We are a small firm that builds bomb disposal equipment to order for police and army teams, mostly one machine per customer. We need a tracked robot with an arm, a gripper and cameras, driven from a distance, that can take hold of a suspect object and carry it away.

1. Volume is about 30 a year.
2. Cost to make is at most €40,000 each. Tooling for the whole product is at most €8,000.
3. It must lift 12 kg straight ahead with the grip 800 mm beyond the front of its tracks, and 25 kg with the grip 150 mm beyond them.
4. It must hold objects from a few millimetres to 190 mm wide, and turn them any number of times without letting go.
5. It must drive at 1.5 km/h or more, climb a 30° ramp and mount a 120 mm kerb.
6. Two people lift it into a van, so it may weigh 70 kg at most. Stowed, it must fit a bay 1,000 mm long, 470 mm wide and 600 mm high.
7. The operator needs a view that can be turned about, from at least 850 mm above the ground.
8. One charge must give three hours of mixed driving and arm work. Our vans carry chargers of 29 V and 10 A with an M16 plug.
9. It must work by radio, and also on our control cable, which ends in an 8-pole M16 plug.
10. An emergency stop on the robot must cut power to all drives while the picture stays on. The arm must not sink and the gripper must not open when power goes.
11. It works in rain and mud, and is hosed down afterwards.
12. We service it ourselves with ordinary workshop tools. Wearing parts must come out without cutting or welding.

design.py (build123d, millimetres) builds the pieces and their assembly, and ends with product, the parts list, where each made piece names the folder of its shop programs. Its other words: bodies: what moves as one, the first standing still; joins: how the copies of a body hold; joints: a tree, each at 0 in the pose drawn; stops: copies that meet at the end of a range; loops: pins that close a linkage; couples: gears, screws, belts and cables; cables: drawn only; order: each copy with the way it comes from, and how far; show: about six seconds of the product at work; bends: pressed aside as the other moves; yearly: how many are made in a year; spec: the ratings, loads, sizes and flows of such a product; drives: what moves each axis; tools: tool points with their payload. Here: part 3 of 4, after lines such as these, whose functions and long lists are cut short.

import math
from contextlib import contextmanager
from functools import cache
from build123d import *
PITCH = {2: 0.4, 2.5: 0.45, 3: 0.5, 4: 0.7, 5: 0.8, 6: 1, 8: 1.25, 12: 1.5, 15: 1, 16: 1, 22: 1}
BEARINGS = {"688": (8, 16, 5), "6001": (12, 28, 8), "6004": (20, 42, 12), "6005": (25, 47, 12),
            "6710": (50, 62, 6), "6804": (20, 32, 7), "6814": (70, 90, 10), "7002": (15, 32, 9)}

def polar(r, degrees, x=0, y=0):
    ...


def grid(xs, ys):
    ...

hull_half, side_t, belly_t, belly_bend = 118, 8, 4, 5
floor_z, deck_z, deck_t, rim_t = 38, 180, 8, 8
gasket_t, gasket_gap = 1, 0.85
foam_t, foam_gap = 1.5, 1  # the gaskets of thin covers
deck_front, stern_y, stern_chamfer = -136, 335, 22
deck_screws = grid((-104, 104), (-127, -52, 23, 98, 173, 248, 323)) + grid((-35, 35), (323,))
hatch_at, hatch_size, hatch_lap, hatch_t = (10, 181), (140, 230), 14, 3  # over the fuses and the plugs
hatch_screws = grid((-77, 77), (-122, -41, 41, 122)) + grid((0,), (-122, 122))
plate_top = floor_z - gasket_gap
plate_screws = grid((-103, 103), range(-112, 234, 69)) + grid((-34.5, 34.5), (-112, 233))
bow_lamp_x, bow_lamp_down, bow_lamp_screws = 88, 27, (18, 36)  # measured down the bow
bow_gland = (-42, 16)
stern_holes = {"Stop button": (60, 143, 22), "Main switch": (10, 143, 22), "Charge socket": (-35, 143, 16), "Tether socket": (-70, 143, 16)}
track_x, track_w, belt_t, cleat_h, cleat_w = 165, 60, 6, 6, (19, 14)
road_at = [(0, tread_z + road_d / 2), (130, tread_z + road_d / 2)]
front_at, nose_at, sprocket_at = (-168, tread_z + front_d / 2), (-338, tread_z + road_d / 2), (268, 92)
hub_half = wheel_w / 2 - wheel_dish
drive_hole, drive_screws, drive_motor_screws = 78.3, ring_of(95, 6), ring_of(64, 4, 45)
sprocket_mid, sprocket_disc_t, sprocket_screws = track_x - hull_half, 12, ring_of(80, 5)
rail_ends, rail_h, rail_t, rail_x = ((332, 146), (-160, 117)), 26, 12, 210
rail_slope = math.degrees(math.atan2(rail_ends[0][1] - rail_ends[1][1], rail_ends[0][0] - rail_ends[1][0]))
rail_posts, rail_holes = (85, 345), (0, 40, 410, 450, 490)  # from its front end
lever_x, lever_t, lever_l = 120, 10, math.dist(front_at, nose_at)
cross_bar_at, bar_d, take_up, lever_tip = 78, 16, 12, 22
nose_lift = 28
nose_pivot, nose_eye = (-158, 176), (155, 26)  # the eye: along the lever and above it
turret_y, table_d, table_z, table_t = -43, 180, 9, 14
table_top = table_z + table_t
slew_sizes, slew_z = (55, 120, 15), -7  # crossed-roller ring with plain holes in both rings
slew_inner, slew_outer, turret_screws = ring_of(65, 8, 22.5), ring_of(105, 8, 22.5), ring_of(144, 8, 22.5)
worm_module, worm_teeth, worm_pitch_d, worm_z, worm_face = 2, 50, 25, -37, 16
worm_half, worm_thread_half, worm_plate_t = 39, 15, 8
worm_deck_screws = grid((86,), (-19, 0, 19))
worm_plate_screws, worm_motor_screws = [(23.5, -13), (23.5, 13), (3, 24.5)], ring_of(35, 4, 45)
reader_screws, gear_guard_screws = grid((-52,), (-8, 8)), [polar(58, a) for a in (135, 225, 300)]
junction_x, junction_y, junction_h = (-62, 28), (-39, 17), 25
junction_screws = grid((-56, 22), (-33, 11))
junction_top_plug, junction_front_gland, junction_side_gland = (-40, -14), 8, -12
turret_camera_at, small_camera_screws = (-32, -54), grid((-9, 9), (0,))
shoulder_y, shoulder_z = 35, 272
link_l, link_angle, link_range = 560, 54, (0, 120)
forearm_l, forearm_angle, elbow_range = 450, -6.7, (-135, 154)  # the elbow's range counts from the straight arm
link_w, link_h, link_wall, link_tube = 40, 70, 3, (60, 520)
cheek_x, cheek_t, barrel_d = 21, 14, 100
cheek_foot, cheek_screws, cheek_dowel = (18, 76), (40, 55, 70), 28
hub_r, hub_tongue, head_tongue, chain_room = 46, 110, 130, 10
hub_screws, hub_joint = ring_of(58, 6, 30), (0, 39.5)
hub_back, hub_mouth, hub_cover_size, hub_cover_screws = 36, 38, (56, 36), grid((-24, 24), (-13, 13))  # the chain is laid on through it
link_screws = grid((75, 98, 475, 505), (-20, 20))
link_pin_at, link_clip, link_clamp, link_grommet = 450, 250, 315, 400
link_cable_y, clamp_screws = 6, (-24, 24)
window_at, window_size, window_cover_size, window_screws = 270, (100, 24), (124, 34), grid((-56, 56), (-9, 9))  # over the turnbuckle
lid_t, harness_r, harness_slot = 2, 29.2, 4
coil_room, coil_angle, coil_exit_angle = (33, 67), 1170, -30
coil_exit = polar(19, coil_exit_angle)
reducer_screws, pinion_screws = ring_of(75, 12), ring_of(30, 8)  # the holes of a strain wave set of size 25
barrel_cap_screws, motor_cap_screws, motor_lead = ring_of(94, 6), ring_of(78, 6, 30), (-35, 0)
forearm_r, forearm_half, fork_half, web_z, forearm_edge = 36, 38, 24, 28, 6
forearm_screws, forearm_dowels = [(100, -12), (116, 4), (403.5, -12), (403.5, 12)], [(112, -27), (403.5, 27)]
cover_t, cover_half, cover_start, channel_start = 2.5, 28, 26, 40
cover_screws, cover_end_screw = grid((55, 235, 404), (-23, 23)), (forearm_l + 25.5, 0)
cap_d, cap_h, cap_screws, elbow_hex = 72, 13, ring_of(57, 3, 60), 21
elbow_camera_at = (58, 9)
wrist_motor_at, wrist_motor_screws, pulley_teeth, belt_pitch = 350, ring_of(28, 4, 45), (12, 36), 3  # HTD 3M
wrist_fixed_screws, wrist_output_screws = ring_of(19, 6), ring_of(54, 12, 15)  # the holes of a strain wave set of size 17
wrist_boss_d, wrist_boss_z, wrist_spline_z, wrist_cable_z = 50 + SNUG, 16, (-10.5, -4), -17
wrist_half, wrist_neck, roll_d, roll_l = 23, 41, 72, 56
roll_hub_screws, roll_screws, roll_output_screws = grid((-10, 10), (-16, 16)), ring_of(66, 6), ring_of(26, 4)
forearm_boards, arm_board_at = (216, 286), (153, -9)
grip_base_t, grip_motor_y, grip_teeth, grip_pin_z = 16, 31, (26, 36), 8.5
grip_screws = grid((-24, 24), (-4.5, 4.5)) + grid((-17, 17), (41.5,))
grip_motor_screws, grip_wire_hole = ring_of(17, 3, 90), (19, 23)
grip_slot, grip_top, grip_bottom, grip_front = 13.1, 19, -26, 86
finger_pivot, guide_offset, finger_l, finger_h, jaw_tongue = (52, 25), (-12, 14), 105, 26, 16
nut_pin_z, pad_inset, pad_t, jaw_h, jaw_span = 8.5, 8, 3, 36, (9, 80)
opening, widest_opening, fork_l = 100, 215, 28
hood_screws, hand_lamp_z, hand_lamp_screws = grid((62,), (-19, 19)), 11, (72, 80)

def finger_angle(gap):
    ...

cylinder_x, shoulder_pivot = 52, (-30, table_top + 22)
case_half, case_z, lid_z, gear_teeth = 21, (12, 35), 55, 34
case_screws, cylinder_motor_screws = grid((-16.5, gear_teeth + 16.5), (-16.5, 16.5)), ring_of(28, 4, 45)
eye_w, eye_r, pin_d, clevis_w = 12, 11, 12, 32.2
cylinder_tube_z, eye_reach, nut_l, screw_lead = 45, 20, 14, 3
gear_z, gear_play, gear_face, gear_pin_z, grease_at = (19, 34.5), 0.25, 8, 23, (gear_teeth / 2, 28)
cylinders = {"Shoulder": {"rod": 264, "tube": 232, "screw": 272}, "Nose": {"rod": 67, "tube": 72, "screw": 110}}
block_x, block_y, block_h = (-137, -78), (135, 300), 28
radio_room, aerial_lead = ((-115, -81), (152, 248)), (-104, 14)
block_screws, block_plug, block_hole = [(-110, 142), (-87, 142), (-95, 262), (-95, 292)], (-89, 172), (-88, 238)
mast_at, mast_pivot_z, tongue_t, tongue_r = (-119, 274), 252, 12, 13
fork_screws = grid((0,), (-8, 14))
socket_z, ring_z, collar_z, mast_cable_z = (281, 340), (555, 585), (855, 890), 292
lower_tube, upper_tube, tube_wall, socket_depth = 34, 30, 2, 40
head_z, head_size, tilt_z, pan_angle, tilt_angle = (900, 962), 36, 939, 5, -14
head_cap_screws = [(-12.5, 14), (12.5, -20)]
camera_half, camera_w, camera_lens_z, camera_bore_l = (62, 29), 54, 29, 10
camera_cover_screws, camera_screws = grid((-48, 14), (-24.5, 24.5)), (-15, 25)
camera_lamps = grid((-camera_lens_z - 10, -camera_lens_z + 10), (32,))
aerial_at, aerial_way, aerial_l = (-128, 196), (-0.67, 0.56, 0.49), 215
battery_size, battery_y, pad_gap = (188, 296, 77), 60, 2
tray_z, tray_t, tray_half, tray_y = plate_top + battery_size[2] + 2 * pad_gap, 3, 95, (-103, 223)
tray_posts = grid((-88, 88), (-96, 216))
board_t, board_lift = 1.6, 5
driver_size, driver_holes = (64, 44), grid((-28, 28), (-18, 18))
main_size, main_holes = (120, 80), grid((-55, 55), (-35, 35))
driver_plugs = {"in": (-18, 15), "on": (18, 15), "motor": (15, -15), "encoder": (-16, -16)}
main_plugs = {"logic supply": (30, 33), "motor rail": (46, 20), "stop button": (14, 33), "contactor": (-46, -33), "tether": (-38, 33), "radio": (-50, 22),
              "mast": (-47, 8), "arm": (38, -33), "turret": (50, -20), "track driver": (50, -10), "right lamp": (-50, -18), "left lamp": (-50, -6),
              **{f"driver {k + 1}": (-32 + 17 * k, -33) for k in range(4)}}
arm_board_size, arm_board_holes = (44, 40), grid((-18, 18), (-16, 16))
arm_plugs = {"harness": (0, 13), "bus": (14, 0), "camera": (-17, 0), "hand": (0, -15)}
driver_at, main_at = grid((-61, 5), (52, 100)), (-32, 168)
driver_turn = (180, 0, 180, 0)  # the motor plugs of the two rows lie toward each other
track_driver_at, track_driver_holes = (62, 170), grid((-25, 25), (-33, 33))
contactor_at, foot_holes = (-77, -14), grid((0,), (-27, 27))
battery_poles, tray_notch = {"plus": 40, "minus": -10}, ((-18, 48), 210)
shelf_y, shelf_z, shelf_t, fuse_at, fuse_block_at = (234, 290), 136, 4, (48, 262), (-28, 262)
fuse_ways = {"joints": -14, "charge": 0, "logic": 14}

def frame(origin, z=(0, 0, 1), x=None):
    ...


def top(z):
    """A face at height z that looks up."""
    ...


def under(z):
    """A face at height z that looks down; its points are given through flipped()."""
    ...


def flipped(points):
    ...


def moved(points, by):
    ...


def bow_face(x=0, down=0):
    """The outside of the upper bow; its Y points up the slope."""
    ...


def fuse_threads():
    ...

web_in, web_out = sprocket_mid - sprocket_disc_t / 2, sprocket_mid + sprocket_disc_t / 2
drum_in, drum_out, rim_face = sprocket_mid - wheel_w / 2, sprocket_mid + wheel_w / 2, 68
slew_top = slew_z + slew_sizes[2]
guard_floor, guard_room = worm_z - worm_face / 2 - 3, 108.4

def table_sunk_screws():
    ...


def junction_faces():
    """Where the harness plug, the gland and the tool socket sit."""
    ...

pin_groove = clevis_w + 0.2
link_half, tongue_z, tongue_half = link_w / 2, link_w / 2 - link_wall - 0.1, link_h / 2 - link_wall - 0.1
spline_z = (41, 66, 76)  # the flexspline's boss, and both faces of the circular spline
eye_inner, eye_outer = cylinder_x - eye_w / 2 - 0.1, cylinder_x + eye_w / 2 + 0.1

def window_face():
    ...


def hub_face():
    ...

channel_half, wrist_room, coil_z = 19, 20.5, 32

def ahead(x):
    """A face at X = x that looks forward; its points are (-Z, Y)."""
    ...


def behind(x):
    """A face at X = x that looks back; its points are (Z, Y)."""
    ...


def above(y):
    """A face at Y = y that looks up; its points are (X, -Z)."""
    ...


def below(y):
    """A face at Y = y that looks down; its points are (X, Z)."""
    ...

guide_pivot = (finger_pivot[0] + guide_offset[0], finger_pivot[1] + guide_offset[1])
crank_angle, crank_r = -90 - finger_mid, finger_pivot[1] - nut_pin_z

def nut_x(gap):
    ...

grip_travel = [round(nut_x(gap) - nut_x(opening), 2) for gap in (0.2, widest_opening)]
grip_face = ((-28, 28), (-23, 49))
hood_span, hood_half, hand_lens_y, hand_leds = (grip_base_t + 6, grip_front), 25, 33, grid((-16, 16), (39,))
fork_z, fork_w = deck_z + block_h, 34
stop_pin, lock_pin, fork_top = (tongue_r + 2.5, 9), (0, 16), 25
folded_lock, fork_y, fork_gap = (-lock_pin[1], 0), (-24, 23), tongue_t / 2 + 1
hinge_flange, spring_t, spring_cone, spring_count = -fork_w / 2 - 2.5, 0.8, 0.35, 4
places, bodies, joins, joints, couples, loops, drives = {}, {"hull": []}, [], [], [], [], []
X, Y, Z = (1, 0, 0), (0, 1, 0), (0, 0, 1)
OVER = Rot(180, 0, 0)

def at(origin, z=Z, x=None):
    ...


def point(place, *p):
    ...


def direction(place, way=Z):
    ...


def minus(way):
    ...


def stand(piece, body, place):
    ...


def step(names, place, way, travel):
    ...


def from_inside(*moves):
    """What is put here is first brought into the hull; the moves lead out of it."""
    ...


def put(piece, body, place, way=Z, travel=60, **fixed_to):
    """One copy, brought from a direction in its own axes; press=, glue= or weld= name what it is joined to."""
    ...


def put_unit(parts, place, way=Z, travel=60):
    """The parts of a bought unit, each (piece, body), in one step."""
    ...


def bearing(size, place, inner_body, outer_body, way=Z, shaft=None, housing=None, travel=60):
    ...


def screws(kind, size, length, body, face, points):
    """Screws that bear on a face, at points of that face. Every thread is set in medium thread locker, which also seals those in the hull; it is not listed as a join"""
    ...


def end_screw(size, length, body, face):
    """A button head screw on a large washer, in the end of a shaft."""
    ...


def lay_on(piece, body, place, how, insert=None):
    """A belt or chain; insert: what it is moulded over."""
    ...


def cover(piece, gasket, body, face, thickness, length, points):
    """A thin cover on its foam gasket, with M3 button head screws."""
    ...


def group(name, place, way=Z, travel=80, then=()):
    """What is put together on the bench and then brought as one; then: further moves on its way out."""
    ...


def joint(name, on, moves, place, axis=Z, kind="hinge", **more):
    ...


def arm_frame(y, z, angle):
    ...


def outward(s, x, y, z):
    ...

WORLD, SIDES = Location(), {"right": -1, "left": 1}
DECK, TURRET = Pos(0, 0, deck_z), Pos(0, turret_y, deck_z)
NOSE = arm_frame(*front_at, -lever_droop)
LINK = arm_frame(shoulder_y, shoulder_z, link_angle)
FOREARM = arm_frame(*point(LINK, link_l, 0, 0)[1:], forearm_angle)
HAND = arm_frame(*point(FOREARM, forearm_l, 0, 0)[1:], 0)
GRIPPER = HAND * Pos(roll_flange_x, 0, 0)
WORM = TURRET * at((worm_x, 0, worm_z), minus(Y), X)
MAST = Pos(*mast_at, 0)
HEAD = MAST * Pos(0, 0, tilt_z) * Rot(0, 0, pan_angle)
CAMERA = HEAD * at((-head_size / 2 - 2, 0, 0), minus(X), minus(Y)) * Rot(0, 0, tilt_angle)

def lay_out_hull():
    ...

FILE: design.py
def lay_out_track_drive(side, s):
    place, body = outward(s, hull_half, *sprocket_at), f"{side} sprocket"
    with group(f"{side} track drive", place, travel=130):
        housing = put("Drive housing", "hull", place)
        with group(f"{side} drive shaft", place, minus(Z)):
            shaft = put("Drive shaft", body, place)
            rings = [bearing("6004", place * Pos(0, 0, z), body, "hull", way, shaft=shaft)[1] for z, way in ((12, Z), (-6, minus(Z)))]
            put("Key 5x18", body, place * Pos(4, 0, -28), X, press=shaft)
        joins.extend([ring, housing, "press"] for ring in rings)
        put("Shaft seal", "hull", place * Pos(0, 0, 25), press=housing)
        put("Key 6x22", body, place * Pos(6.5, 0, 36), X, press=shaft)
        motor = put_unit([("Track motor", "hull"), ("Track motor hub", body)], place * Pos(0, 0, -side_t), minus(Z))
        for p in drive_motor_screws:
            put("Sealing washer", "hull", place * Pos(*p, 7), travel=30)
        screws("Cap", 5, 25, "hull", place * Pos(0, 0, 8), drive_motor_screws)
        put("O ring", "hull", place * Pos(0, 0, 0.8), minus(Z), 130)
    screws("Cap", 5, 14, "hull", place * Pos(0, 0, 7), drive_screws)
    with group(f"{side} sprocket", place):
        put("Sprocket hub", body, place)
        put("Sprocket disc", body, place * Pos(0, 0, web_in))
        put("Sprocket rim", body, place)
        screws("Button", 6, 35, body, place * Pos(0, 0, rim_face), sprocket_screws)
    screws("Button", 8, 16, body, place * Pos(0, 0, rim_face), [(0, 0)])
    joint(f"{side} track", "hull", body, place, (0, 0, s))
    drives.append({"joint": f"{side} track", "by": motor, "rated": 20, "peak": 50, "speed": 450, "brake": True})


def lay_out_wheel(name, piece, carrier, s, centre):
    place = outward(s, track_x, *centre)
    with group(name, place):
        wheel = put(piece, name, place)
        bearing("6001", place * Pos(0, 0, -hub_half), carrier, name, minus(Z), housing=wheel)
        put("Wheel spacer", carrier, place * Pos(0, 0, BEARINGS["6001"][2] - hub_half))
        bearing("6001", place * Pos(0, 0, hub_half - BEARINGS["6001"][2]), carrier, name, housing=wheel)
    end_screw(6, 12, carrier, place * Pos(0, 0, hub_half))
    joint(name, carrier, name, place, (0, 0, s))
    return wheel


def lay_out_running_gear():
    for side, s in SIDES.items():
        lay_out_track_drive(side, s)
    for side, s in SIDES.items():
        lever_place = NOSE * Pos(0, 0, -s * (lever_x + lever_t / 2)) * (OVER if s < 0 else WORLD)
        with group(f"{side} lever", lever_place, minus(Z), 90):
            lever = put("Nose lever", "nose", lever_place)
            put("Lever bush", "nose", lever_place * Pos(0, 0, lever_t / 2) * OVER, minus(Z), press=lever)
        if side == "right":
            with group("nose bars", NOSE, minus(Z), 90):
                put("Nose yoke", "nose", NOSE)
                put("Cross bar", "nose", NOSE * Pos(cross_bar_at, 0, -lever_x), travel=160)
                put("Nose axle", "nose", NOSE * Pos(lever_l, 0, 0), travel=220)
                screws("Set", 5, 6, "nose", NOSE * Plane.XZ.offset(bar_d / 2 + 6).location, [(cross_bar_at, z) for z in (-9, 9)])
    for side, s in SIDES.items():
        screws("Button", 8, 20, "nose", NOSE * (top(lever_x + lever_t) if s < 0 else under(-lever_x - lever_t)).location, [(cross_bar_at, 0)])
        screws("Cap", 5, 30, "nose", NOSE * Plane.YZ.offset(lever_l + lever_tip).location, [(0, -s * (lever_x + lever_t / 2))])
        wheels = {f"{side} nose wheel": ("Road wheel", "nose", nose_at), f"{side} front wheel": ("Front wheel", "hull", front_at),
                  f"{side} middle wheel": ("Road wheel", "hull", road_at[0]), f"{side} rear wheel": ("Road wheel", "hull", road_at[1])}
        wheels = {name: lay_out_wheel(name, piece, carrier, s, centre) for name, (piece, carrier, centre) in wheels.items()}
        # The endless track is slipped over the wheels with the nose axle slack; it stands with the hull, though it runs round
        track = lay_on("Track", "hull", at((s * track_x, 0, 0), X, Y), "opened", "Track cord")
        drum = next(name for name in bodies[f"{side} sprocket"] if name.startswith("Sprocket disc"))
        couples.extend({"follows": name, "drive": f"{side} track", "between": [wheel, drum], "belt": track} for name, wheel in wheels.items())
        rail = outward(s, rail_x, *rail_ends[1]) * Rot(0, 0, s * rail_slope)
        put("Side rail", "hull", rail)
        screws("Sunk", 8, 25, "hull", rail, [(d, 0) for d in rail_posts])
    joint("nose", "hull", "nose", NOSE, range=[0, nose_lift])


def lay_out_board(piece, body, face, holes):
    for p in holes:
        put("Board spacer", body, face * Pos(*p), travel=20)
    put(piece, body, face * Pos(0, 0, board_lift))
    screws("Button", 3, 10, body, face * Pos(0, 0, board_lift + board_t), holes)


def lay_out_electrics():
    """All that stays in the hull is plugged while the deck is off; the leads of deck and turret are plugged through the hatch."""
    face, plate_place = Pos(0, 0, tray_z + tray_t), Pos(0, 0, plate_top) * Rot(0, 180, 0)
    put("Belly gasket", "hull", Pos(0, 0, plate_top + (gasket_gap - gasket_t) / 2), minus(Z))
    with group("battery and boards", WORLD, minus(Z), 160):
        plate = put("Belly plate", "hull", plate_place)
        for p in tray_posts:
            put("Tray post", "hull", Pos(*p, plate_top))
        screws("Sunk", 5, 12, "hull", plate_place * Pos(0, 0, belly_t), tray_posts)
        put("Battery pad", "hull", Pos(0, battery_y, plate_top + pad_gap / 2), travel=140, glue=plate)
        put("Battery", "hull", Pos(0, battery_y, plate_top + pad_gap), travel=140)
        with group("tray", WORLD):
            tray = put("Tray", "hull", Pos(0, 0, tray_z))
            put("Battery pad", "hull", Pos(0, battery_y, tray_z - pad_gap / 2), minus(Z), glue=tray)
            for p, turned in zip(driver_at, driver_turn):
                lay_out_board("Joint driver", "hull", face * Pos(*p) * Rot(0, 0, turned), driver_holes)
            lay_out_board("Main board", "hull", face * Pos(*main_at), main_holes)
            for piece, place, holes in (("Track driver", Pos(*track_driver_at), track_driver_holes), ("Contactor", Pos(*contactor_at), foot_holes)):
                put(piece, "hull", face * place)
                screws("Button", 3, 6, "hull", face * place * Pos(0, 0, 3), holes)
        screws("Button", 5, 10, "hull", face, tray_posts)
    screws("Sunk", 4, 10, "hull", plate_place * Pos(0, 0, belly_t), plate_screws)
    shelf = Pos(0, 0, shelf_z + shelf_t)
    put("Fuse holder", "hull", shelf * Pos(*fuse_at) * Rot(0, 0, 90))
    put("Fuse block", "hull", shelf * Pos(*fuse_block_at))
    screws("Button", 3, 8, "hull", shelf * Pos(0, 0, 3), fuse_threads())


def lay_out_turret():
    put("Deck gasket", "hull", Pos(0, 0, deck_z - deck_t - (gasket_gap + gasket_t) / 2))
    with group("deck", WORLD, travel=80):
        put("Deck", "hull", DECK)
        with group("turret housing", WORLD):
            housing = put("Turret housing", "hull", TURRET)
            put("Turret O ring", "hull", TURRET * Pos(0, 0, 0.8), minus(Z))
        screws("Sunk", 6, 14, "hull", TURRET * Pos(0, 0, slew_top), turret_screws)
        put_unit([("Slewing ring outer", "hull"), ("Slewing ring inner", "turret")], TURRET * Pos(0, 0, slew_z))
        screws("Cap", 5, 20, "hull", TURRET * Pos(0, 0, slew_top - 5.2), slew_outer)
        put("V ring", "hull", TURRET, press=housing)
        with group("table", WORLD):
            table = put("Turret table", "turret", TURRET)
            for side, s in SIDES.items():
                put("Dowel 5x16", "turret", TURRET * Pos(s * (cheek_x + cheek_t / 2), cheek_dowel, table_top - 8), press=table)
                place = TURRET * at((s * cheek_x, 0, 0), X, Y)
                with group(f"{side} cheek", WORLD):
                    cheek = put(f"{side.title()} cheek", "turret", place)
                    bearing("6814", outward(s, cheek_x + 3, shoulder_y, shoulder_z), "link", "turret", housing=cheek)
            put("Clevis", "turret", TURRET * Pos(cylinder_x, shoulder_pivot[0], table_top))
            screws("Sunk", 6, 30, "turret", TURRET * under(table_z).location, flipped(table_sunk_screws()[:6]))
            screws("Sunk", 6, 25, "turret", TURRET * under(table_z).location, flipped(table_sunk_screws()[6:]))
            put("Driving camera", "turret", TURRET * Pos(*turret_camera_at, table_top))
            screws("Sunk", 3, 20, "turret", TURRET * under(table_z).location, flipped(moved(small_camera_screws, turret_camera_at)))
        with group("turret shaft", WORLD, minus(Z)):
            shaft = put("Turret shaft", "turret", TURRET)
            put("Encoder ring", "turret", TURRET * Pos(0, 0, -25), glue=shaft)
        put("Encoder reader", "hull", TURRET * Pos(0, 0, -17), minus(Z))
        screws("Button", 3, 16, "hull", TURRET * under(-26).location, reader_screws)
        wheel = put("Worm wheel", "turret", TURRET * Pos(0, 0, worm_z), minus(Z))
        screws("Cap", 5, 60, "turret", TURRET * under(worm_z - worm_face / 2 + 5.5).location, slew_inner)
        with group("worm drive", WORLD, X):
            bracket = put("Worm bracket", "hull", WORM)
            worm = put("Worm", "worm", WORM * OVER * Rot(0, 0, 180), travel=90)
            for place in (WORM, WORM * OVER):
                bearing("7002", place * Pos(0, 0, 30), "worm", "hull", shaft=worm, housing=bracket)
            put("Worm plate", "hull", WORM * Pos(0, 0, worm_half))
            screws("Cap", 4, 16, "hull", WORM * Pos(0, 0, worm_half + worm_plate_t), worm_plate_screws)
            rear = WORM * Pos(0, 0, -worm_half - worm_plate_t)
            with group("turret motor", rear, minus(Z)):
                put("Worm plate", "hull", rear)
                motor = put_unit([("Turret motor", "hull"), ("Turret motor shaft", "worm")], rear * Rot(0, 0, 180), minus(Z))
                screws("Sunk", 3, 14, "hull", rear * Pos(0, 0, worm_plate_t), worm_motor_screws)
            screws("Cap", 4, 16, "hull", rear * OVER, flipped(worm_plate_screws))
            screws("Set", 5, 6, "worm", WORM * frame((-9.5, 0, -24.5), minus(X)).location, [(0, 0)])
        screws("Cap", 5, 50, "hull", TURRET * under(worm_z - 14).location, worm_deck_screws)
        put("Gear guard", "hull", TURRET, minus(Z))
        screws("Cap", 3, 35, "hull", TURRET * under(guard_floor).location, flipped(gear_guard_screws))
    screws("Sunk", 5, 16, "hull", DECK, deck_screws)
    hatch = DECK * Pos(*hatch_at)
    with from_inside((0, 60, 0)):  # its front edge slides in under the shoulder
        put("Hatch gasket", "hull", hatch * Pos(0, 0, (gasket_gap - gasket_t) / 2), travel=15)
        put("Hatch", "hull", hatch * Pos(0, 0, gasket_gap), travel=15)
    screws("Button", 4, 10, "hull", hatch * Pos(0, 0, gasket_gap + hatch_t), hatch_screws)
    box = TURRET * Pos(0, 0, table_top)
    put("Junction gasket", "turret", box * Pos(0, 0, (gasket_gap - gasket_t) / 2))
    with group("junction box", WORLD):
        case = put("Junction box", "turret", box)
        put("Small grommet", "turret", box * at((0, junction_y[1], 11.5), Y), press=case)
        put("Sleeve 3x7x5", "turret", box * at((turret_camera_at[0], junction_y[0], 11.5), Y), minus(Z), press=case)
        for piece, face in zip(("Connector", "Gland", "Tool socket"), junction_faces()):
            put(piece, "turret", box * face.location)
    screws("Cap", 4, 25, "turret", box * Pos(0, 0, junction_h - 7), junction_screws)
    joint("turret", "hull", "turret", TURRET, range=[-150, 150])
    joint("worm", "hull", "worm", WORM)
    couples.append({"follows": "worm", "drive": "turret", "ratio": worm_teeth, "between": [worm, wheel]})
    # 60 W at 3,750 rpm through 30:1 and the worm's 50:1
    drives.append({"joint": "turret", "by": motor, "rated": 60, "peak": 120, "speed": 15, "brake": True})


def lay_out_cylinder(name, on, moves, foot, eye, ends, *way_out):
    """A screw cylinder from foot to eye, with its motor on the +x side; ends: where the eye is at both ends of its range."""
    sizes, key = cylinders[name], name.lower()
    case, rod, spindle, rotor = (f"{key} {part}" for part in ("cylinder", "rod", "screw", "motor"))
    place, length = at(foot, Vector(*eye) - Vector(*foot), X), math.dist(foot, eye)
    rod_z, motor_place = length - eye_reach - sizes["rod"], place * Pos(gear_teeth, 0, 41) * OVER
    phases = (place * Rot(0, 0, 180), place * Pos(gear_teeth, 0, 0) * Rot(0, 0, 180 / gear_teeth))
    with group(f"{key} cylinder", place, *way_out):
        lid = put("Gear lid", case, place)
        put("Screw bush", case, place * Pos(0, 0, cylinder_tube_z - 6), minus(Z), press=lid)
        motor = [stand("Cylinder motor", case, motor_place), stand("Cylinder motor shaft", rotor, phases[1] * Pos(0, 0, 41) * OVER)]
        step(motor, place, Z, 60)
        screws("Sunk", 3, 12, case, place * under(case_z[1]).location, moved(cylinder_motor_screws, (gear_teeth, 0)))
        lead = [stand(f"{name} lead screw", spindle, phases[0]), stand(f"{name} lead nut", rod, place * Pos(0, 0, rod_z - nut_l))]
        step(lead, place, Z, 60)
        # The screw's gear lies between two thrust bearings: the lid's takes the pull, and the case's the push
        put("Pull bearing", case, place * Pos(0, 0, gear_z[1] + gear_play), minus(Z))
        gears = []
        for body, phase in zip((spindle, rotor), phases):
            gears.append(put("Cylinder gear", body, phase * Pos(0, 0, gear_z[0]), minus(Z)))
            put("Spring pin 4x22", body, phase * Plane.YZ.offset(-11).location * Pos(0, gear_pin_z), travel=30, press=gears[-1])
        with group(f"{key} gear case", place, minus(Z)):
            housing = put("Gear case", case, place)
            put("Eye bush", case, place * Plane.YZ.offset(-eye_w / 2).location, press=housing)
            put("Thrust bearing", case, place * Pos(0, 0, 15))
        screws("Cap", 3, 25, case, place * under(case_z[0] + 4).location, case_screws)
        screws("Button", 4, 8, case, place * Plane.XZ.offset(case_half).location, [grease_at])  # it shuts the grease hole
        put(f"{name} rod", rod, place * Pos(0, 0, rod_z), travel=280)
        tube = put(f"{name} tube", case, place * Pos(0, 0, cylinder_tube_z), travel=420, glue=lid)
        put("Rod guide", case, place * Pos(0, 0, cylinder_tube_z + sizes["tube"]), travel=200, glue=tube)
        end = put("Rod eye", rod, place * Pos(0, 0, length))
        put("Eye bush", rod, place * Pos(0, 0, length) * Plane.YZ.offset(-eye_w / 2).location, press=end)
    joint(case, on, case, place, X)
    # The encoder ends the stroke, some 2 short of the case and of the guide
    joint(rod, case, rod, place * Pos(0, 0, rod_z), kind="slide", range=sorted(round(math.dist(foot, p) - length, 2) for p in ends))
    joint(spindle, case, spindle, place * Pos(0, 0, 39))
    joint(rotor, case, rotor, motor_place * OVER)
    loops.append({"between": [rod, moves], "at": list(eye), "axis": X})
    couples.append({"follows": spindle, "drive": rod, "ratio": -360 / screw_lead, "between": lead, "unit": True})
    couples.append({"follows": rotor, "drive": spindle, "ratio": -1, "between": gears[::-1]})
    return motor


def lay_out_pin(body, centre, s):
    place = at(centre, (s, 0, 0)) * Pos(0, 0, clevis_w / 2)
    put("Clevis pin", body, place, travel=45)
    put("Clip", body, place * Pos(0, 0, -pin_groove - 1.125) * Rot(0, 0, -90 * s), minus(X), 25)

def lay_out_link():
    elbow = LINK * Pos(link_l, 0, 0)
    with group("lower link", LINK, X, 140):
        tube = put("Link tube", "link", LINK)
        with group("link hub", LINK, minus(X)):
            for turned in (WORLD, OVER):
                put("Hub half", "link", LINK * turned, glue=tube)
            for turned in (WORLD, OVER):
                screws("Cap", 5, 25, "link", LINK * turned * Pos(0, 0, link_half - 6), [hub_joint])
        # The flat harness and a draw wire for the chain are laid into the head before it is closed
        with group("link head", LINK, X, 110):
            shaft = put("Elbow shaft", "forearm", FOREARM)
            for turned in (WORLD, OVER):
                half = put("Head half", "link", elbow * turned)
                bearing("6005", elbow * turned * Pos(0, 0, 11), "forearm", "link", shaft=shaft, housing=half)
            put("Oval sleeve", "link", elbow * Pos(-harness_r, 0, chain_room), press="Head half-1")
        for turned in (WORLD, OVER):
            screws("Button", 5, 10, "link", LINK * turned * Pos(0, 0, link_half), link_screws)
        put("Grommet", "link", LINK * Pos(link_grommet, link_cable_y, link_half), press=tube)
        clip = LINK * Pos(link_clip, link_cable_y - 10, link_half)
        put("Cable clip", "link", clip)
        screws("Button", 3, 5, "link", clip * Pos(0, 0, 1.2), [(0, 0)])
        put("Cable clamp", "link", LINK * Pos(link_clamp, 0, link_half))
        screws("Button", 3, 14, "link", LINK * Pos(link_clamp, 0, link_half + 11), grid((0,), clamp_screws))
    left = LINK * OVER
    with group("motor barrel", left):
        barrel = put("Motor barrel", "link", left, press="Bearing 6814 inner ring-2")
        journal = bearing("6005", left * Pos(0, 0, 14), "elbow pinion", "link", minus(Z), housing=barrel)[0]
    screws("Cap", 5, 25, "link", left * Pos(0, 0, 35), hub_screws)
    pinion = put("Chain pinion", "elbow pinion", LINK, travel=90, press=journal)
    with group("reducer barrel", LINK):
        housing = put("Reducer barrel", "link", LINK, press="Bearing 6814 inner ring-1")
        put("Needle bearing", "link", LINK * Pos(0, 0, 14), minus(Z), press=housing)
    screws("Cap", 5, 25, "link", LINK * Pos(0, 0, 35), hub_screws)
    # The open chain is fed in at the hub's mouth, below the pinion, and drawn round the elbow's wheel to the window. Its other end is laid over the pinion,
    # and the turnbuckle joins the two. An old chain draws in the new one. It stands with the link, though it runs to and fro
    chain = lay_on("Chain", "link", LINK, "threaded")
    cover("Window cover", "Window gasket", "link", LINK * window_face().location, lid_t, 6, window_screws)
    cover("Hub cover", "Hub gasket", "link", LINK * hub_face().location, lid_t, 8, hub_cover_screws)
    flexspline = put("Elbow reducer output", "elbow pinion", LINK)
    screws("Cap", 6, 12, "elbow pinion", LINK * Pos(0, 0, spline_z[0] + 3), pinion_screws)
    put("Elbow reducer", "link", LINK)
    screws("Cap", 4, 20, "link", LINK * Pos(0, 0, spline_z[2]), reducer_screws)
    brake = put_unit([("Brake", "link"), ("Brake disc", "elbow rotor")], left)
    with group("elbow rotor", left, travel=170):
        rotor_shaft = put("Rotor shaft", "elbow rotor", LINK)
        rotor = put("Elbow rotor", "elbow rotor", left * Pos(0, 0, 44), glue=rotor_shaft)
    stator = put("Elbow stator", "link", left, glue=barrel)
    joins.extend([[brake[0], barrel, "glue"], [brake[1], rotor_shaft, "glue"]])
    wave = put("Wave generator", "elbow rotor", LINK)
    end_screw(4, 8, "elbow rotor", LINK * Pos(0, 0, spline_z[2]))
    put("Barrel cap", "link", LINK)
    screws("Button", 3, 12, "link", LINK * Pos(0, 0, 85), barrel_cap_screws)
    with group("motor cap", left):
        cap = put("Motor cap", "link", left)
        joins.append([bearing("688", left * Pos(0, 0, 64), "elbow rotor", "link", minus(Z), shaft=rotor_shaft)[1], cap, "glue"])
        put("Sleeve 5x8x8", "link", left * Pos(*motor_lead, 68), press=cap)
    screws("Button", 3, 16, "link", left * Pos(0, 0, 76), motor_cap_screws)
    encoder = put_unit([("Motor encoder", "link"), ("Encoder magnet", "elbow rotor")], left)
    joins.extend([[encoder[0], cap, "glue"], [encoder[1], rotor_shaft, "glue"]])
    joint("shoulder", "turret", "link", LINK, range=[round(a - link_angle, 1) for a in link_range])
    joint("elbow", "link", "forearm", FOREARM, range=[round(a - forearm_angle + link_angle, 1) for a in elbow_range])
    joint("elbow pinion", "link", "elbow pinion", LINK)
    joint("elbow rotor", "link", "elbow rotor", LINK)
    couples.append({"follows": "elbow pinion", "drive": "elbow", "between": [pinion, shaft], "belt": chain})
    couples.append({"follows": "elbow rotor", "drive": "elbow pinion", "ratio": -160, "between": [wave, flexspline], "unit": True})
    # 1.2 N m (4 A) through 160:1 and the chain's 9:8 at 70 per cent; 5.8 A at peak. The chain breaks at 38 kN and carries 6.5, 9.5 at peak
    drives.append({"joint": "elbow", "by": [stator, rotor], "rated": 150, "peak": 220, "speed": 12, "brake": True})


def lay_out_cylinders():
    foot, eye = point(TURRET, cylinder_x, *shoulder_pivot), point(LINK, link_pin_at, 0, -cylinder_x)
    ends = [point(arm_frame(shoulder_y, shoulder_z, a), link_pin_at, 0, -cylinder_x) for a in link_range]
    motor = lay_out_cylinder("Shoulder", "turret", "link", foot, eye, ends, Z, 26, [(100, 0, 0)])
    lay_out_pin("turret", foot, 1)
    pin = LINK * Pos(link_pin_at, 0, 0) * OVER
    put("Link spacer", "link", pin, minus(Y))
    put("Link pin", "link", pin, minus(Z), 90)
    end_screw(6, 12, "link", pin * Pos(0, 0, eye_outer))
    drives.append({"joint": "shoulder", "by": motor, "rated": 250, "peak": 350, "speed": 6, "brake": True})
    foot, eye = (0, *nose_pivot), point(NOSE, *nose_eye, 0)
    motor = lay_out_cylinder("Nose", "hull", "nose", foot, eye, [eye, point(NOSE * Rot(0, 0, nose_lift), *nose_eye, 0)], Y, 60)
    lay_out_pin("hull", foot, 1)
    lay_out_pin("nose", eye, -1)
    # Its driver limits the same motor to 2.3 kN, 3 at peak, on a lever of 80 to 96
    drives.append({"joint": "nose", "by": motor, "rated": 180, "peak": 240, "speed": 7, "brake": True})


def lay_out_forearm():
    left, wrist, motor_place = FOREARM * OVER, FOREARM * Pos(forearm_l, 0, 0), FOREARM * Pos(wrist_motor_at, 0, fork_half)
    with group("right forearm", FOREARM):
        right = put("Right forearm", "forearm", FOREARM)
        put("Slit sleeve", "forearm", FOREARM * Pos(*coil_exit, coil_z) * Rot(0, 0, coil_exit_angle), press=right)
        put("Spindle bush", "forearm", wrist * Pos(0, 0, web_z - 8), press=right)
        bearing("6710", wrist * Pos(0, 0, wrist_half - BEARINGS["6710"][2]), "forearm", "hand", minus(Z), shaft=right)
        put("Wrist reducer", "forearm", wrist, minus(Z))
        screws("Cap", 5, 12, "forearm", wrist * under(wrist_boss_z - 2.4).location, wrist_fixed_screws)
        with group("wrist shaft", FOREARM, minus(Z)):
            shaft = put("Wrist shaft", "wrist input", wrist)
            wave = put("Wrist reducer input", "wrist input", wrist, minus(Z), glue=shaft)
        with group("wrist", FOREARM, minus(Z)):
            hub = put("Wrist hub", "hand", HAND)
            ring = bearing("6804", wrist * Pos(0, 0, -31), "hand", "forearm", minus(Z), shaft=hub)[1]
            spline = put("Wrist reducer output", "hand", HAND)
            screws("Cap", 3, 12, "hand", HAND * Pos(0, 0, wrist_spline_z[1]), wrist_output_screws)
        joins.append(["Bearing 6710 outer ring-1", hub, "glue"])
        motor = put_unit([("Wrist motor", "forearm"), ("Wrist motor shaft", "wrist motor")], motor_place, minus(Z))
        screws("Sunk", 3, 10, "forearm", motor_place * Pos(0, 0, 4), wrist_motor_screws)
        pulleys = [put("Motor pulley", "wrist motor", motor_place * Pos(0, 0, 5), glue=motor[1]), put("Reducer pulley", "wrist input", wrist * Pos(0, 0, web_z + 1), glue=shaft)]
        belt = lay_on("Wrist belt", "forearm", FOREARM * Pos(0, 0, web_z + 1), "opened")  # endless, slipped over the plain pulley
        for p in forearm_dowels:
            put("Dowel 4x12", "forearm", FOREARM * Pos(*p, -6), minus(Z), press=right)
    with group("left forearm", left):
        put("Left forearm", "forearm", FOREARM, glue=[right, ring])  # the "glue" in the seam is flange sealant
        lay_out_board("Arm board", "forearm", FOREARM * Pos(*arm_board_at, -fork_half), arm_board_holes)
        for x in forearm_boards:
            lay_out_board("Joint driver", "forearm", FOREARM * Pos(x, 0, -fork_half), driver_holes)
    screws("Cap", 4, 40, "forearm", left * Pos(0, 0, web_z), flipped(forearm_screws))
    right_face, left_face = (place * Pos(0, 0, forearm_half + foam_gap) for place in (FOREARM, left))
    for gasket, face in (("Right gasket", right_face), ("Left gasket", left_face)):
        end_screw(8, 16, "forearm", face * Pos(0, 0, -foam_gap))
        put(gasket, "forearm", face * Pos(0, 0, -(foam_gap + foam_t) / 2))
    for face in (right_face, left_face, left_face * Pos(forearm_l, 0, 0) * Rot(0, 0, 180)):
        put("Joint cap", "forearm", face)
        screws("Cap", 3, 16, "forearm", face * Pos(0, 0, cap_h - 3.5), cap_screws)
    put("Right cover", "forearm", right_face)
    with group("left cover", left):
        sheet = put("Left cover", "forearm", left_face)
        camera = left_face * Pos(elbow_camera_at[0] + 22, elbow_camera_at[1], cover_t)
        put("Elbow camera", "forearm", camera, glue=sheet)  # bedded in sealant
        screws("Button", 3, 8, "forearm", camera * under(-cover_t).location, small_camera_screws)
    for face, points in ((right_face, [*cover_screws, cover_end_screw]), (left_face, cover_screws)):
        screws("Button", 3, 8, "forearm", face * Pos(0, 0, cover_t), points)
    joint("wrist", "forearm", "hand", HAND, range=[-90 + forearm_angle, 90 + forearm_angle])
    joint("wrist input", "forearm", "wrist input", wrist)
    joint("wrist motor", "forearm", "wrist motor", motor_place)
    couples.append({"follows": "wrist input", "drive": "wrist", "ratio": 121, "between": [wave, spline], "unit": True})
    couples.append({"follows": "wrist motor", "drive": "wrist input", "between": pulleys, "belt": belt})
    # 0.2 N m through 3:1 and, since the circular spline is the output, 121:1, at 65 per cent
    drives.append({"joint": "wrist", "by": motor, "rated": 46, "peak": 70, "speed": 20, "brake": True})


def lay_out_gripper():
    roll = HAND * ahead(wrist_neck).location
    put("Roll housing", "hand", roll)
    screws("Sunk", 4, 12, "hand", roll * Pos(0, 0, 5), roll_hub_screws)
    face = roll * Pos(0, 0, roll_l)
    actuator = put_unit([("Roll actuator", "hand"), ("Roll flange", "gripper")], face)
    screws("Button", 3, 10, "hand", face * Pos(0, 0, 4), roll_screws)
    slip = put_unit([("Slip ring", "hand"), ("Slip ring rotor", "gripper")], face)
    joins.extend([a, b, "glue"] for a, b in zip(slip, actuator))
    base = put("Gripper base", "gripper", GRIPPER, X)
    axis = GRIPPER * ahead(0).location
    put("Sleeve 3x4.5x12", "gripper", axis * Pos(*grip_wire_hole, grip_base_t - 12), press=base)
    screws("Sunk", 4, 14, "gripper", axis * Pos(0, 0, 6), roll_output_screws)
    phi = finger_angle(opening)
    nut_place = GRIPPER * Pos(nut_x(opening), 0, 0)
    motor_axis = axis * Pos(0, grip_motor_y, 0) * Rot(0, 0, 90 + 180 / grip_teeth[0])
    with group("gripper body", GRIPPER, X):
        body = put("Gripper body", "gripper", GRIPPER)
        put("Spindle bush", "gripper", axis * Pos(0, 0, 20), minus(Z), press=body)
        put("Spindle thrust bearing", "gripper", axis * Pos(0, 0, 15.5), minus(Z))
        nut = put("Gripper nut", "gripper nut", nut_place, X)
        spindle = put("Gripper screw", "gripper screw", axis, minus(Z), 80)
        motor = [stand("Gripper motor", "gripper", axis * Pos(0, grip_motor_y, grip_base_t + 6) * OVER * Rot(0, 0, 180)),
                 stand("Gripper motor shaft", "gripper motor", motor_axis * Pos(0, 0, grip_base_t + 6) * OVER)]
        step(motor, GRIPPER, X, 70)
        screws("Cap", 2, 8, "gripper", GRIPPER * behind(grip_base_t + 2.5).location, moved(grip_motor_screws, (0, grip_motor_y)))
        pinion = put("Gripper pinion", "gripper motor", motor_axis, minus(Z))
        put("Spring pin 2x12", "gripper motor", motor_axis * Plane.YZ.offset(-6).location * Pos(0, grip_pin_z), travel=30, press=pinion)
    screws("Cap", 4, 20, "gripper", axis * Pos(0, 0, 28), grip_screws[:4])
    screws("Cap", 4, 14, "gripper", axis * Pos(0, 0, grip_base_t + 6), grip_screws[4:])
    for side, s in SIDES.items():
        plan = GRIPPER * (above(0) if s > 0 else below(0)).location
        up = (0, 0, s)
        jaw_place = plan * Pos(*polar(finger_l, phi, *finger_pivot))
        for piece, name, pivot in (("Finger link", f"{side} finger", finger_pivot), ("Guide link", f"{side} guide", guide_pivot)):
            put(piece, name, plan * Pos(*pivot) * Rot(0, 0, phi), (1, 0.5, 0), 80)
            put("Dowel 6x45", "gripper", GRIPPER * above(grip_bottom).location * Pos(pivot[0], s * pivot[1]), press=body)
            joint(name, "gripper", name, plan * Pos(*pivot))
        put("Dowel 5x36", "gripper nut", nut_place * above(-18).location * Pos(0, s * nut_pin_z), minus(Z), press=nut)
        with group(f"{side} jaw", jaw_place, X):
            jaw = put("Jaw", f"{side} jaw", jaw_place)
            put("Jaw pad", f"{side} jaw", jaw_place * Plane.XZ.offset(pad_inset - pad_t).location, glue=jaw)
        for p in ((0, 0), guide_offset):
            put("Dowel 6x36", f"{side} jaw", jaw_place * Pos(*p) * at((0, 0, -13 * s), up), press=jaw)
        joint(f"{side} jaw", f"{side} finger", f"{side} jaw", jaw_place)
        loops.append({"between": [f"{side} guide", f"{side} jaw"], "at": point(jaw_place, *guide_offset, 0), "axis": Z})
        loops.append({"between": [f"{side} finger", "gripper nut"], "at": point(nut_place, 0, 0, -s * nut_pin_z), "axis": Z, "type": "slot",
                      "along": direction(plan, (*polar(1, phi + crank_angle), 0))})
        lamp = GRIPPER * Pos(0, grip_bottom, s * hand_lamp_z)
        put("Hand lamp", "gripper", lamp, minus(Y))
        screws("Button", 3, 20, "gripper", lamp * below(-14).location, grid(hand_lamp_screws, (0,)))
    with group("hood", GRIPPER, Y):
        hood = put("Hood", "gripper", GRIPPER)
        front = axis * Pos(0, 0, grip_front - 3)
        put("Hand camera", "gripper", front * Pos(0, hand_lens_y, 0), minus(Z), 12, glue=hood)
        for p in hand_leds:
            put("LED", "gripper", front * Pos(*p, -1), minus(Z), 8.5, glue=hood)
    screws("Cap", 3, 30, "gripper", GRIPPER * above(grip_face[1][1] - 5).location, hood_screws)
    joint("roll", "hand", "gripper", face)
    joint("grip", "gripper", "gripper nut", nut_place, X, "slide", range=grip_travel)
    joint("gripper screw", "gripper", "gripper screw", axis * Pos(0, 0, 24))
    joint("gripper motor", "gripper", "gripper motor", motor_axis * Pos(0, 0, 22))
    couples.append({"follows": "gripper screw", "drive": "grip", "ratio": -360 / PITCH[8], "between": [spindle, nut]})
    couples.append({"follows": "gripper motor", "drive": "gripper screw", "ratio": -grip_teeth[1] / grip_teeth[0], "between": [pinion, spindle]})
    drives.append({"joint": "roll", "by": actuator, "rated": 15, "peak": 28, "speed": 40, "brake": True})
    # At the nut; 5.1 kN there press each pad with 400 N. It has no brake: the screw, with a lead angle of 3.2 degrees, keeps the grip
    drives.append({"joint": "grip", "by": motor, "rated": 3200, "peak": 5100, "speed": 1.5})


def lay_out_mast():
    pivot = MAST * Pos(0, 0, mast_pivot_z)
    put("Mast gasket", "hull", DECK * Pos(0, 0, (gasket_gap - gasket_t) / 2))
    with group("mast foot", WORLD):
        block = put("Mast block", "hull", DECK)
        fork = put("Mast fork", "hull", pivot)
        screws("Cap", 6, 30, "hull", DECK * under(10).location, flipped(moved(fork_screws, mast_at)))
        put("Dowel 5x32", "hull", pivot * Plane.YZ.offset(-16).location * Pos(*stop_pin), press=fork)
        put("Radio", "hull", DECK, minus(Z), glue=block)
        put("Connector", "hull", DECK * Pos(*block_plug, block_h))
        put("Sleeve 2.5x6x8", "hull", DECK * at((aerial_lead[0], block_y[1] - 8, aerial_lead[1]), Y), press=block)
        put("Aerial", "hull", at((aerial_at[0], block_y[1], aerial_at[1]), Y, X))
    screws("Cap", 5, 25, "hull", DECK * Pos(0, 0, block_h - 10), block_screws)
    with group("mast", WORLD):
        socket = put("Mast socket", "mast", pivot)
        put("Sleeve 5x9x8", "mast", MAST * at((14, 0, mast_cable_z), X), press=socket)
        lower = put("Lower mast", "mast", MAST * Pos(0, 0, socket_z[1] - socket_depth), glue=socket)
        coupler = put("Mast coupler", "mast", MAST * Pos(0, 0, ring_z[0]), glue=lower)
        upper = put("Upper mast", "mast", MAST * Pos(0, 0, ring_z[1]), glue=coupler)
        put("Mast collar", "mast", MAST * Pos(0, 0, collar_z[0]), glue=upper)
    hinge = pivot * Plane.YZ.location
    for x in (-fork_gap, tongue_t / 2):
        put("Friction washer", "hull", hinge * Pos(0, 0, x), minus(X), 40)
    put("Hinge sleeve", "hull", hinge, minus(Z))
    springs = hinge * Pos(0, 0, hinge_flange) * OVER
    for k in range(spring_count):
        put("Disc spring", "hull", springs * Pos(0, 0, k * spring_t), travel=20)
    screws("Button", 8, 40, "hull", springs * Pos(0, 0, spring_count * spring_t + spring_cone - 0.2), [(0, 0)])
    lock_place = pivot * Plane.YZ.offset(fork_w / 2).location * Pos(*lock_pin)
    lock = put("Lock pin", "mast lock", lock_place)
    neck = MAST * Pos(0, 0, collar_z[1]) * Rot(0, 0, 90 + pan_angle)
    pan = put_unit([("Pan servo", "mast"), ("Pan shaft", "head")], neck)
    screws("Set", 4, 5, "mast", MAST * frame((0, 18, collar_z[0]), Y).location, [(0, -12), (0, -26)])
    head = put("Mast head", "head", HEAD)
    screws("Set", 4, 10, "head", HEAD * frame((0, 16.5, 0), Y).location, [(0, tilt_z - head_z[0] - 6)])
    tilt = put_unit([("Tilt servo", "head"), ("Tilt shaft", "camera")], CAMERA * Pos(0, 0, -2) * Rot(0, 0, -90))
    screws("Set", 4, 5, "head", HEAD * frame((0, 18, 0), Y).location, [(-9, 0), (4, 0)])
    put("Head cap", "head", HEAD * Plane.YZ.offset(head_size / 2).location, glue=head)  # bedded in sealant
    screws("Button", 3, 14, "head", HEAD * Plane.YZ.offset(head_size / 2 + 9).location, head_cap_screws)
    case = put("Camera case", "camera", CAMERA)
    screws("Set", 4, 20, "camera", CAMERA * below(-26.5).location, [(0, 4.5)])
    put("Zoom camera", "camera", CAMERA)
    screws("Button", 3, 14, "camera", CAMERA * below(-camera_half[1]).location, grid(camera_screws, (camera_lens_z,)))
    front = CAMERA * ahead(camera_half[0]).location
    put("Window", "camera", front * Pos(-camera_lens_z, 0, -5), glue=case)
    put("Lens ring", "camera", front * Pos(-camera_lens_z, 0), glue=case)
    for p in camera_lamps:
        put("Camera lamp", "camera", front * Pos(*p), glue=case)
    cover("Camera cover", "Camera gasket", "camera", CAMERA * Pos(0, 0, camera_w), lid_t, 8, camera_cover_screws)
    joint("mast lock", "hull", "mast lock", lock_place, kind="slide", range=[0, 40], loose=True)  # its ball holds it until it is pulled
    joint("mast", "hull", "mast", pivot, X, range=[0, 90], holds_by=[lock, socket])
    joint("pan", "mast", "head", neck, range=[-175 - pan_angle, 175 - pan_angle])
    joint("tilt", "head", "camera", CAMERA, range=[-80 - tilt_angle, 80 - tilt_angle])
    drives.append({"joint": "pan", "by": pan, "rated": 1, "peak": 2, "speed": 40})
    drives.append({"joint": "tilt", "by": tilt, "rated": 1, "peak": 2, "speed": 30})


def copies(piece, shape):
    return [place * shape for place in places[piece]]


lay_out_hull()
lay_out_running_gear()
lay_out_electrics()
lay_out_turret()
lay_out_link()
lay_out_forearm()
lay_out_cylinders()
lay_out_gripper()
lay_out_mast()


#
# Rail     Source                                                        Feeds
# BAT      battery 25.6 V 35 Ah, fuse 50 A, main switch; 6 mm2           contactor; through the fuse block (5 A) the main board's logic
# CHARGE   charge socket with blocking diode, fuse block (10 A)          the battery, ahead of the main switch
# MOTOR    BAT through the contactor, 50 A                               track driver; through the fuse block (25 A) the main board's rail VM
# VM       main board, 20 A; each outlet has a fuse                      joint drivers 1 to 4 (10 A each), arm harness (7 A), mast (2 A)
# 12 V     converter on the main board, 3 A                              cameras, work lamps, radio
# 3.3 V    a regulator on the main board and on each driver              processors, CAN, tilt sensor, all encoders
#
# Load                                  Peak      Driver or input                          Cable
# track motors, brakes, encoders        21 A      track driver, 2 x 25 A                   one each, under the fuse shelf
# nose motor, brake, encoder            4.6 A     joint driver 1                           along the right side, through the bow gland
# elbow motor, brake, encoder           5.8 A     joint driver 2                           turret bore, junction box, loop behind the shoulder
# shoulder motor, brake, encoder        8.5 A     joint driver 3                           turret bore, junction box, gland
# turret motor, brake, encoder          5 A       joint driver 4                           under the deck; the ring encoder goes to driver 3's second port
# driving camera, tool socket           0.7 A     main board, plug "turret"                turret bore, junction box
# arm board                             7 A       main board, plug "arm", 10 poles         turret bore, connector, link, flat coil round the elbow
# wrist motor, brake, encoder           6.3 A     joint driver 5, on the arm board's bus   its own lead
# gripper motor, encoder                2 A       joint driver 6, on the same bus          wrist trunnion, 7 ways of the slip ring
# elbow camera                          0.2 A     arm board, plug "camera"                 left channel of the forearm
# roll servo (own CAN driver)           1.7 A     arm board, plug "hand", 9 poles          wrist trunnion
# hand camera, hand lamps, LEDs         0.5 A     the same plug                            wrist trunnion, 5 ways of the slip ring
# pan and tilt servos (own drivers)     0.5 A     main board, plug "mast", 12 poles        mast cable
# zoom camera with its serial line      0.4 A     the same plug                            mast cable
# bow lamps; work lamps                 0.5 A     a switched return each, main board       own leads; arm harness and mast cable
# radio, tether                         0.5 A     main board, a video line driver each     own leads
# stop button                           0.2 A     in series with the contactor's coil, which the main board switches; all brakes fall in, logic and video stay on

cables, POLES = [], ((1, "red"), (-1, "black"))


def via(body, place, *corners):
    return [(body, Vector(*point(place, *corner))) for corner in corners]


def inside(*corners):
    return via("hull", WORLD, *corners)


def cable(d, corners, colour="black", bend=3.6):
    """A cable along straight legs, rounded at each corner to so many diameters."""
    legs = [b - a for (_, a), (_, b) in zip(corners, corners[1:])]
    turns = [0, *(math.tan(math.radians(u.get_angle(v)) / 2) for u, v in zip(legs, legs[1:])), 0]
    through = [(corners[0][0], corners[0][1], legs[0])]
    for k in range(1, len(legs)):
        body, corner = corners[k]
        reach = turns[k] * min(bend * d, *(legs[n].length / (turns[n] + turns[n + 1] + 1e-9) for n in (k - 1, k)))
        for leg, s in ((legs[k - 1], -1), (legs[k], 1)):
            if (corner + leg.normalized() * s * reach - through[-1][1]).length > 0.5:
                through.append((body, corner + leg.normalized() * s * reach, leg))
    if (corners[-1][1] - through[-1][1]).length > 0.5:
        through.append((corners[-1][0], corners[-1][1], legs[-1]))
    cables.append({"d": d, "finish": f"{colour} rubber", "through": [[body, [round(v, 2) for v in p], [round(v, 4) for v in way.normalized()]] for body, p, way in through]})


def lay_hull_cables():
    board, stud, terminal = tray_z + tray_t + board_lift + board_t, shelf_z + shelf_t + 15, tray_z + tray_t + 20

    def plug(name, z, driver=None, by=(0, 0)):
        """Up from a plug of the main board, or of a joint driver, to the height z."""
        place = Pos(*main_at) if driver is None else Pos(*driver_at[driver]) * Rot(0, 0, driver_turn[driver])
        x, y, _ = point(place * Pos(*by), *(main_plugs if driver is None else driver_plugs)[name], 0)
        return [(x, y, board), (x, y, z)]

    def panel(piece, depth, y, dx=0, dz=0):
        x, z, _ = stern_holes[piece]
        return [(x + dx, stern_y - depth, z + dz), (x + dx, y, z + dz)]

    def fuse(way, x):
        """From the stud of the fuse block that lies toward x."""
        y = fuse_block_at[1] + fuse_ways[way]
        return [(fuse_block_at[0] + math.copysign(13, x - fuse_block_at[0]), y, stud), (x, y, stud)]

    def pole(name, z):
        y = battery_y + battery_size[1] / 2 + 5
        return [(battery_poles[name], y, plate_top + pad_gap + 51), (battery_poles[name], y, z)]

    cable(5, inside(*pole("plus", 160), (fuse_at[0] + 12, 240, 158), (fuse_at[0] + 12, 259, stud)), "red")
    cable(5, inside((fuse_at[0] - 12, 265, stud), (fuse_at[0] - 12, 278, stud), *panel("Main switch", 24, 298, 6)[::-1]), "red")
    cable(5, inside(*panel("Main switch", 24, 294, -5, 5), (-103, 294, 153), (-103, 40, 153), (-103, -26, 160), (-80, -26, 160)), "red")
    cable(5, inside((-77, 1, 160), (-77, 26, 162), (-10, 52, 164), (30, 120, 166), (60, 160, 166), (60, 192, 162), (60, 192, terminal)), "red")
    cable(5, inside(*pole("minus", 166), (50, 196, 160), (50, 196, terminal)))
    cable(5, inside((66, 195, terminal), (66, 195, 170), (30, 232, 170), *fuse("joints", 8)[::-1]), "red")
    cable(5, inside((fuse_at[0] - 15, fuse_at[1], stud), fuse("charge", 0)[0]), "red")
    cable(5, inside(*panel("Main switch", 24, 300, 0, -2), (8, 290, 145), *fuse("logic", 4)[::-1]), "red")
    cable(3, inside(*fuse("charge", -58), (-58, 288, 163), (-32, 304, 160), *panel("Charge socket", 14, 311, 3, 2)[::-1]), "red")
    cable(3, inside(*panel("Charge socket", 14, 306, -3), (0, 306, 118), (0, 232, 100), (-6, 216, 86)))
    cable(3.5, inside(*fuse("joints", -54), (-54, 226, 158), (-22, 196, 158), *plug("motor rail", 154, by=(0, 2.5))[::-1]), "red")
    cable(3.5, inside((45, 189, terminal), (45, 189, 154), *plug("motor rail", 150, by=(0, -2.5))[::-1]))
    cable(2.5, inside(*fuse("logic", -52), (-64, 268, 148), (-64, 226, 146), (-4, 222, 147), *plug("logic supply", 147)[::-1]), "red")
    cable(2.5, inside((44, 196, terminal), (44, 196, 150), (20, 200, 150), *plug("logic supply", 146, by=(2.6, 0))[::-1]))
    cable(2.5, inside((47, 184, 138), (47, 170, 152), *plug("track driver", 152)[::-1]))
    cable(3, inside(*panel("Stop button", 26, 297), (88, 290, 145), (88, 228, 144), (-18, 228, 143), *plug("stop button", 143)[::-1]))
    cable(4, inside(*panel("Tether socket", 14, 240), *plug("tether", 145)[::-1]))
    cable(2.5, inside((-86, 7, 150), (-86, 22, 150), (-92, 110, 146), *plug("contactor", 146)[::-1]))
    cable(6, inside((70, 198, 136), (70, 227, 130), (-14, 227, 130), (-14, 252, 117.5)))
    cable(6, inside((78, 198, 136), (78, 236, 129), (14, 236, 129), (14, 258, 120.5)))
    for k, z in enumerate((152, 144, 142, 144)):
        cable(3.5, inside(*plug(f"driver {k + 1}", z), *plug("in", z, k)[::-1]))
    for k in range(4):  # the encoder's cores branch off the motor's cable
        cable(2, inside(*plug("encoder", 139, k), plug("motor", 139, k)[1]))
    cable(4, inside(*plug("motor", 143, 3), (42.5, 112, 143)))
    cable(2.5, inside((-52, -30, 158), (-52, 10, 156), (-20, 28, 156), *plug("encoder", 157, 2, (-3, 0))[::-1]))
    for side, s in SIDES.items():
        lamp = via("hull", bow_face(s * bow_lamp_x, bow_lamp_down).location, (0, 0, 0), (0, 0, -22))
        across = [(98, 138, 150), (70, 138, 153), (0, 143, 152), *plug("left lamp", 162)[::-1]] if side == "left" else plug("right lamp", 142)[::-1]
        cable(2.5, lamp + inside((s * 100, -100, 130), (s * 100, -50, 141), (s * 98, 120, 141), *across))
    nose = at((0, *nose_pivot), Vector(*point(NOSE, *nose_eye, 0)) - Vector(0, *nose_pivot), X)
    cable(6, via("hull", bow_face(*bow_gland).location, (0, 0, -8), (0, 0, 44)) + via("nose cylinder", nose, (-22, 30, 100), (14, 28, 140), (gear_teeth, 18, 112)))
    cable(4, inside(*plug("motor", 146, 0), (-102, 48, 133), (-102, -62, 133), (-66, -112, 126), (-42, -124, 122)) + via("hull", bow_face(*bow_gland).location, (0, 0, -26), (0, 0, -8)))
    cable(3, inside(*plug("radio", 150), (*block_hole, 150), (*block_hole, 192), (-97, 225, 194)))
    cable(2.5, inside((-104, 240, 194), (-104, 312, 194), (-116, 316, 196), (aerial_at[0], block_y[1] + 12, aerial_at[1] - 4)))
    cable(4, inside(*plug("mast", 156), (-92, 235, 156), (-91, 240, 188), (-89, 172, 188), (*block_plug, 204)))

    # Under the gear guard and up through the turret's bore: shoulder motor, elbow motor, arm harness, driving camera and tool socket
    low = tray_z + tray_t + 4
    foot = point(TURRET, cylinder_x, *shoulder_pivot)
    cylinder = at(foot, Vector(*point(LINK, link_pin_at, 0, -cylinder_x)) - Vector(*foot), X)
    box, left = table_top + 11.5, LINK * OVER
    cable(5, inside(*plug("motor", 150, 2), (36, 54, 150), (36, 12, low), (8, turret_y - 5, low)) + via("turret", TURRET, (8, -5, box), (junction_front_gland, -92, box))
          + via("shoulder cylinder", cylinder, (-20, -42, 80), (18, -40, 135), (gear_teeth, -16, 120)))
    cable(5, inside(*plug("motor", 148, 1), (-33, 56, 148), (-31, 14, low), (-3, turret_y - 8, low)) + via("turret", TURRET, (-3, -8, box + 1), (0, 14, box), (0, 40, box), (0, 122, box), (108, 122, box + 10))
          + via("link", left, (*motor_lead, 112), (*motor_lead, 64)))
    cable(6, inside(*plug("arm", 158), (-24, 96, 158), (-24, 58, 152), (-23, 14, low), (3, turret_y + 3, low))
          + via("turret", TURRET, (3, 3, table_top + 3.5), (*junction_top_plug, table_top + 3.5), (*junction_top_plug, table_top + 22)), bend=3)
    cable(3, inside(*plug("turret", 156), (30, 70, 160), (30, 48, 156), (30, 14, low), (8, turret_y + 7, low))
          + via("turret", TURRET, (8, 7, box + 6), (turret_camera_at[0], -20, box), (turret_camera_at[0], -39, box)))
    cable(2.5, via("turret", TURRET, (junction_top_plug[0], junction_top_plug[1] + 6, table_top + 20), (junction_top_plug[0], -8, box), (junction_x[0] + 10, junction_side_gland, box)))

    # The elbow motor's cable gathers the leads of brake, stator and encoder
    x = motor_lead[0]
    for s, colour in POLES:
        cable(1.5, via("link", left, (-20, s, 38.8), (x - 2.5, s, 38.8), (x - 2.5, s, 58), (x - 1, s, 64)), colour)
    cable(2, via("link", left, (x + 2.4, 0, 60.5), (x + 1, 0, 64)))
    cable(2, via("link", left, (-6, 0, 76), (-6, 0, 86), (x + 2, 0, 92)))


def lay_arm_cables():
    board = board_lift + board_t - fork_half

    def plug(name, z, driver=None):
        """Up from a plug of the arm board, or of a joint driver, to the height z."""
        (x, y), = moved([arm_plugs[name]], arm_board_at) if driver is None else moved([driver_plugs[name]], (forearm_boards[driver], 0))
        return [(x, y, board), (x, y, z)]

    def to_hand(s):
        """Past the wrist motor, along the left channel, and in through the trunnion."""
        y, z = 1.6 * s, -6 + 2 * s
        return (via("forearm", FOREARM, (325, -29, z), (376, -29, z - 2), (384 + 2 * s, y, -13), (384 + 2 * s, y, -33), (428, y, -35.5), (435, y, -47), (forearm_l, y, -47))
                + via("hand", HAND, (0, y, wrist_cable_z), (wrist_neck + 8, y, wrist_cable_z)))

    # The loop from the plug to the clip is 340 long; with the link leaning right back, the two stand 307 apart
    loop = [(junction_top_plug[0] - 2, -8, table_top + 102), (-46, 92, table_top + 138), (-40, 78, table_top + 192)]
    cable(6, via("turret", TURRET, (*junction_top_plug, table_top + junction_h + 38), *loop)
          + via("link", LINK, (link_clip - 40, link_cable_y, link_half + 5.2), (link_grommet - 18, link_cable_y, link_half + 5.2)), bend=12)
    # From the boot on, the harness is flat, 2 x 7.5. Its coil round the elbow's shaft is 515 long: 2.9 turns when it lies outside and 4 when wound tight,
    # which leaves 50 degrees beyond each end of the elbow's range
    wind = [(*polar(harness_r - 7.8 * a / coil_angle, 180 + link_angle - forearm_angle + a), web_z) for a in range(30, coil_angle - 29, 30)]
    in_link = [(link_grommet, link_cable_y, link_half - link_wall - 2.5), (link_grommet, link_cable_y, 0), (link_pin_at - 20, 11.5, 0), (link_pin_at + 20, 11.5, 0),
               (link_l - 60, 0, 0), (link_l - harness_r, 0, 0), (link_l - harness_r, 0, web_z)]
    in_forearm = [(*coil_exit, web_z - 2), (*coil_exit, 45.5), (13.5, 6, 45.5), (19, 8, 36), (50, 8, 36), (72, 4, 32), (184, 4, 32), (184, 4, 4), *plug("harness", 4)[::-1]]
    for s, colour in POLES:  # its feed half and its return half, side by side
        cable(2, via("link", LINK * Pos(0, s, 0), *in_link) + via("forearm", FOREARM * Pos(0, 0, s), *wind) + via("forearm", FOREARM * Pos(*polar(s, coil_exit_angle + 90)), *in_forearm), colour)
    cable(3.5, via("forearm", FOREARM, *plug("bus", -1), *plug("in", -1, 0)[::-1]))
    cable(3.5, via("forearm", FOREARM, *plug("on", 4, 0), *plug("in", 4, 1)[::-1]))
    for k in (0, 1):
        cable(2, via("forearm", FOREARM, *plug("encoder", -5, k), plug("motor", -5, k)[1]))
    cable(4, via("forearm", FOREARM, *plug("motor", 10, 0), (wrist_motor_at - 25, -4, 8)))
    camera = (elbow_camera_at[0] + 22, -elbow_camera_at[1])
    cable(2.5, via("forearm", FOREARM, (*camera, -forearm_half - foam_gap - cover_t), (*camera, -33), (96, -4, -33.5), (179.5, -3, -33), (179.5, -3, 9), *plug("camera", 9)[::-1]))
    cable(3, via("forearm", FOREARM, *plug("motor", 0, 1)) + to_hand(1))
    cable(3, via("forearm", FOREARM, *plug("hand", -4), (190, -29, -4)) + to_hand(-1))
    cable(2, via("hand", HAND, (wrist_neck + 8, 0, -14), (wrist_neck + 1.2, 0, -10), (wrist_neck + 1.2, 0, 0), (wrist_neck + roll_l - 30, 0, 0)))
    y, z = grip_wire_hole[1], -grip_wire_hole[0]
    cable(2, via("gripper", GRIPPER, (-8, 0, 0), (1.8, 0, 0), (1.8, y, z), (28, y, z), (44, grip_motor_y, -11)))
    cable(1.5, via("gripper", GRIPPER, (24, y, z), (50, y, -12.5), (70, y, -12.5), (75, 26, -9)))
    for (x, y), (pole, colour) in grid(hand_leds, POLES):
        cable(1, via("gripper", GRIPPER, (74, y + pole, -x * 0.6), (70, y + 2 + pole, -x * 0.85), (78, y, 1.25 * pole - x)), colour)
    for s in SIDES.values():
        cable(1.2, via("gripper", GRIPPER, (grip_front - 4, 22, s * 0.7), (grip_front - 4, grip_bottom - 5, s * 0.7), (grip_front - 6, grip_bottom - 9, s * 2)))
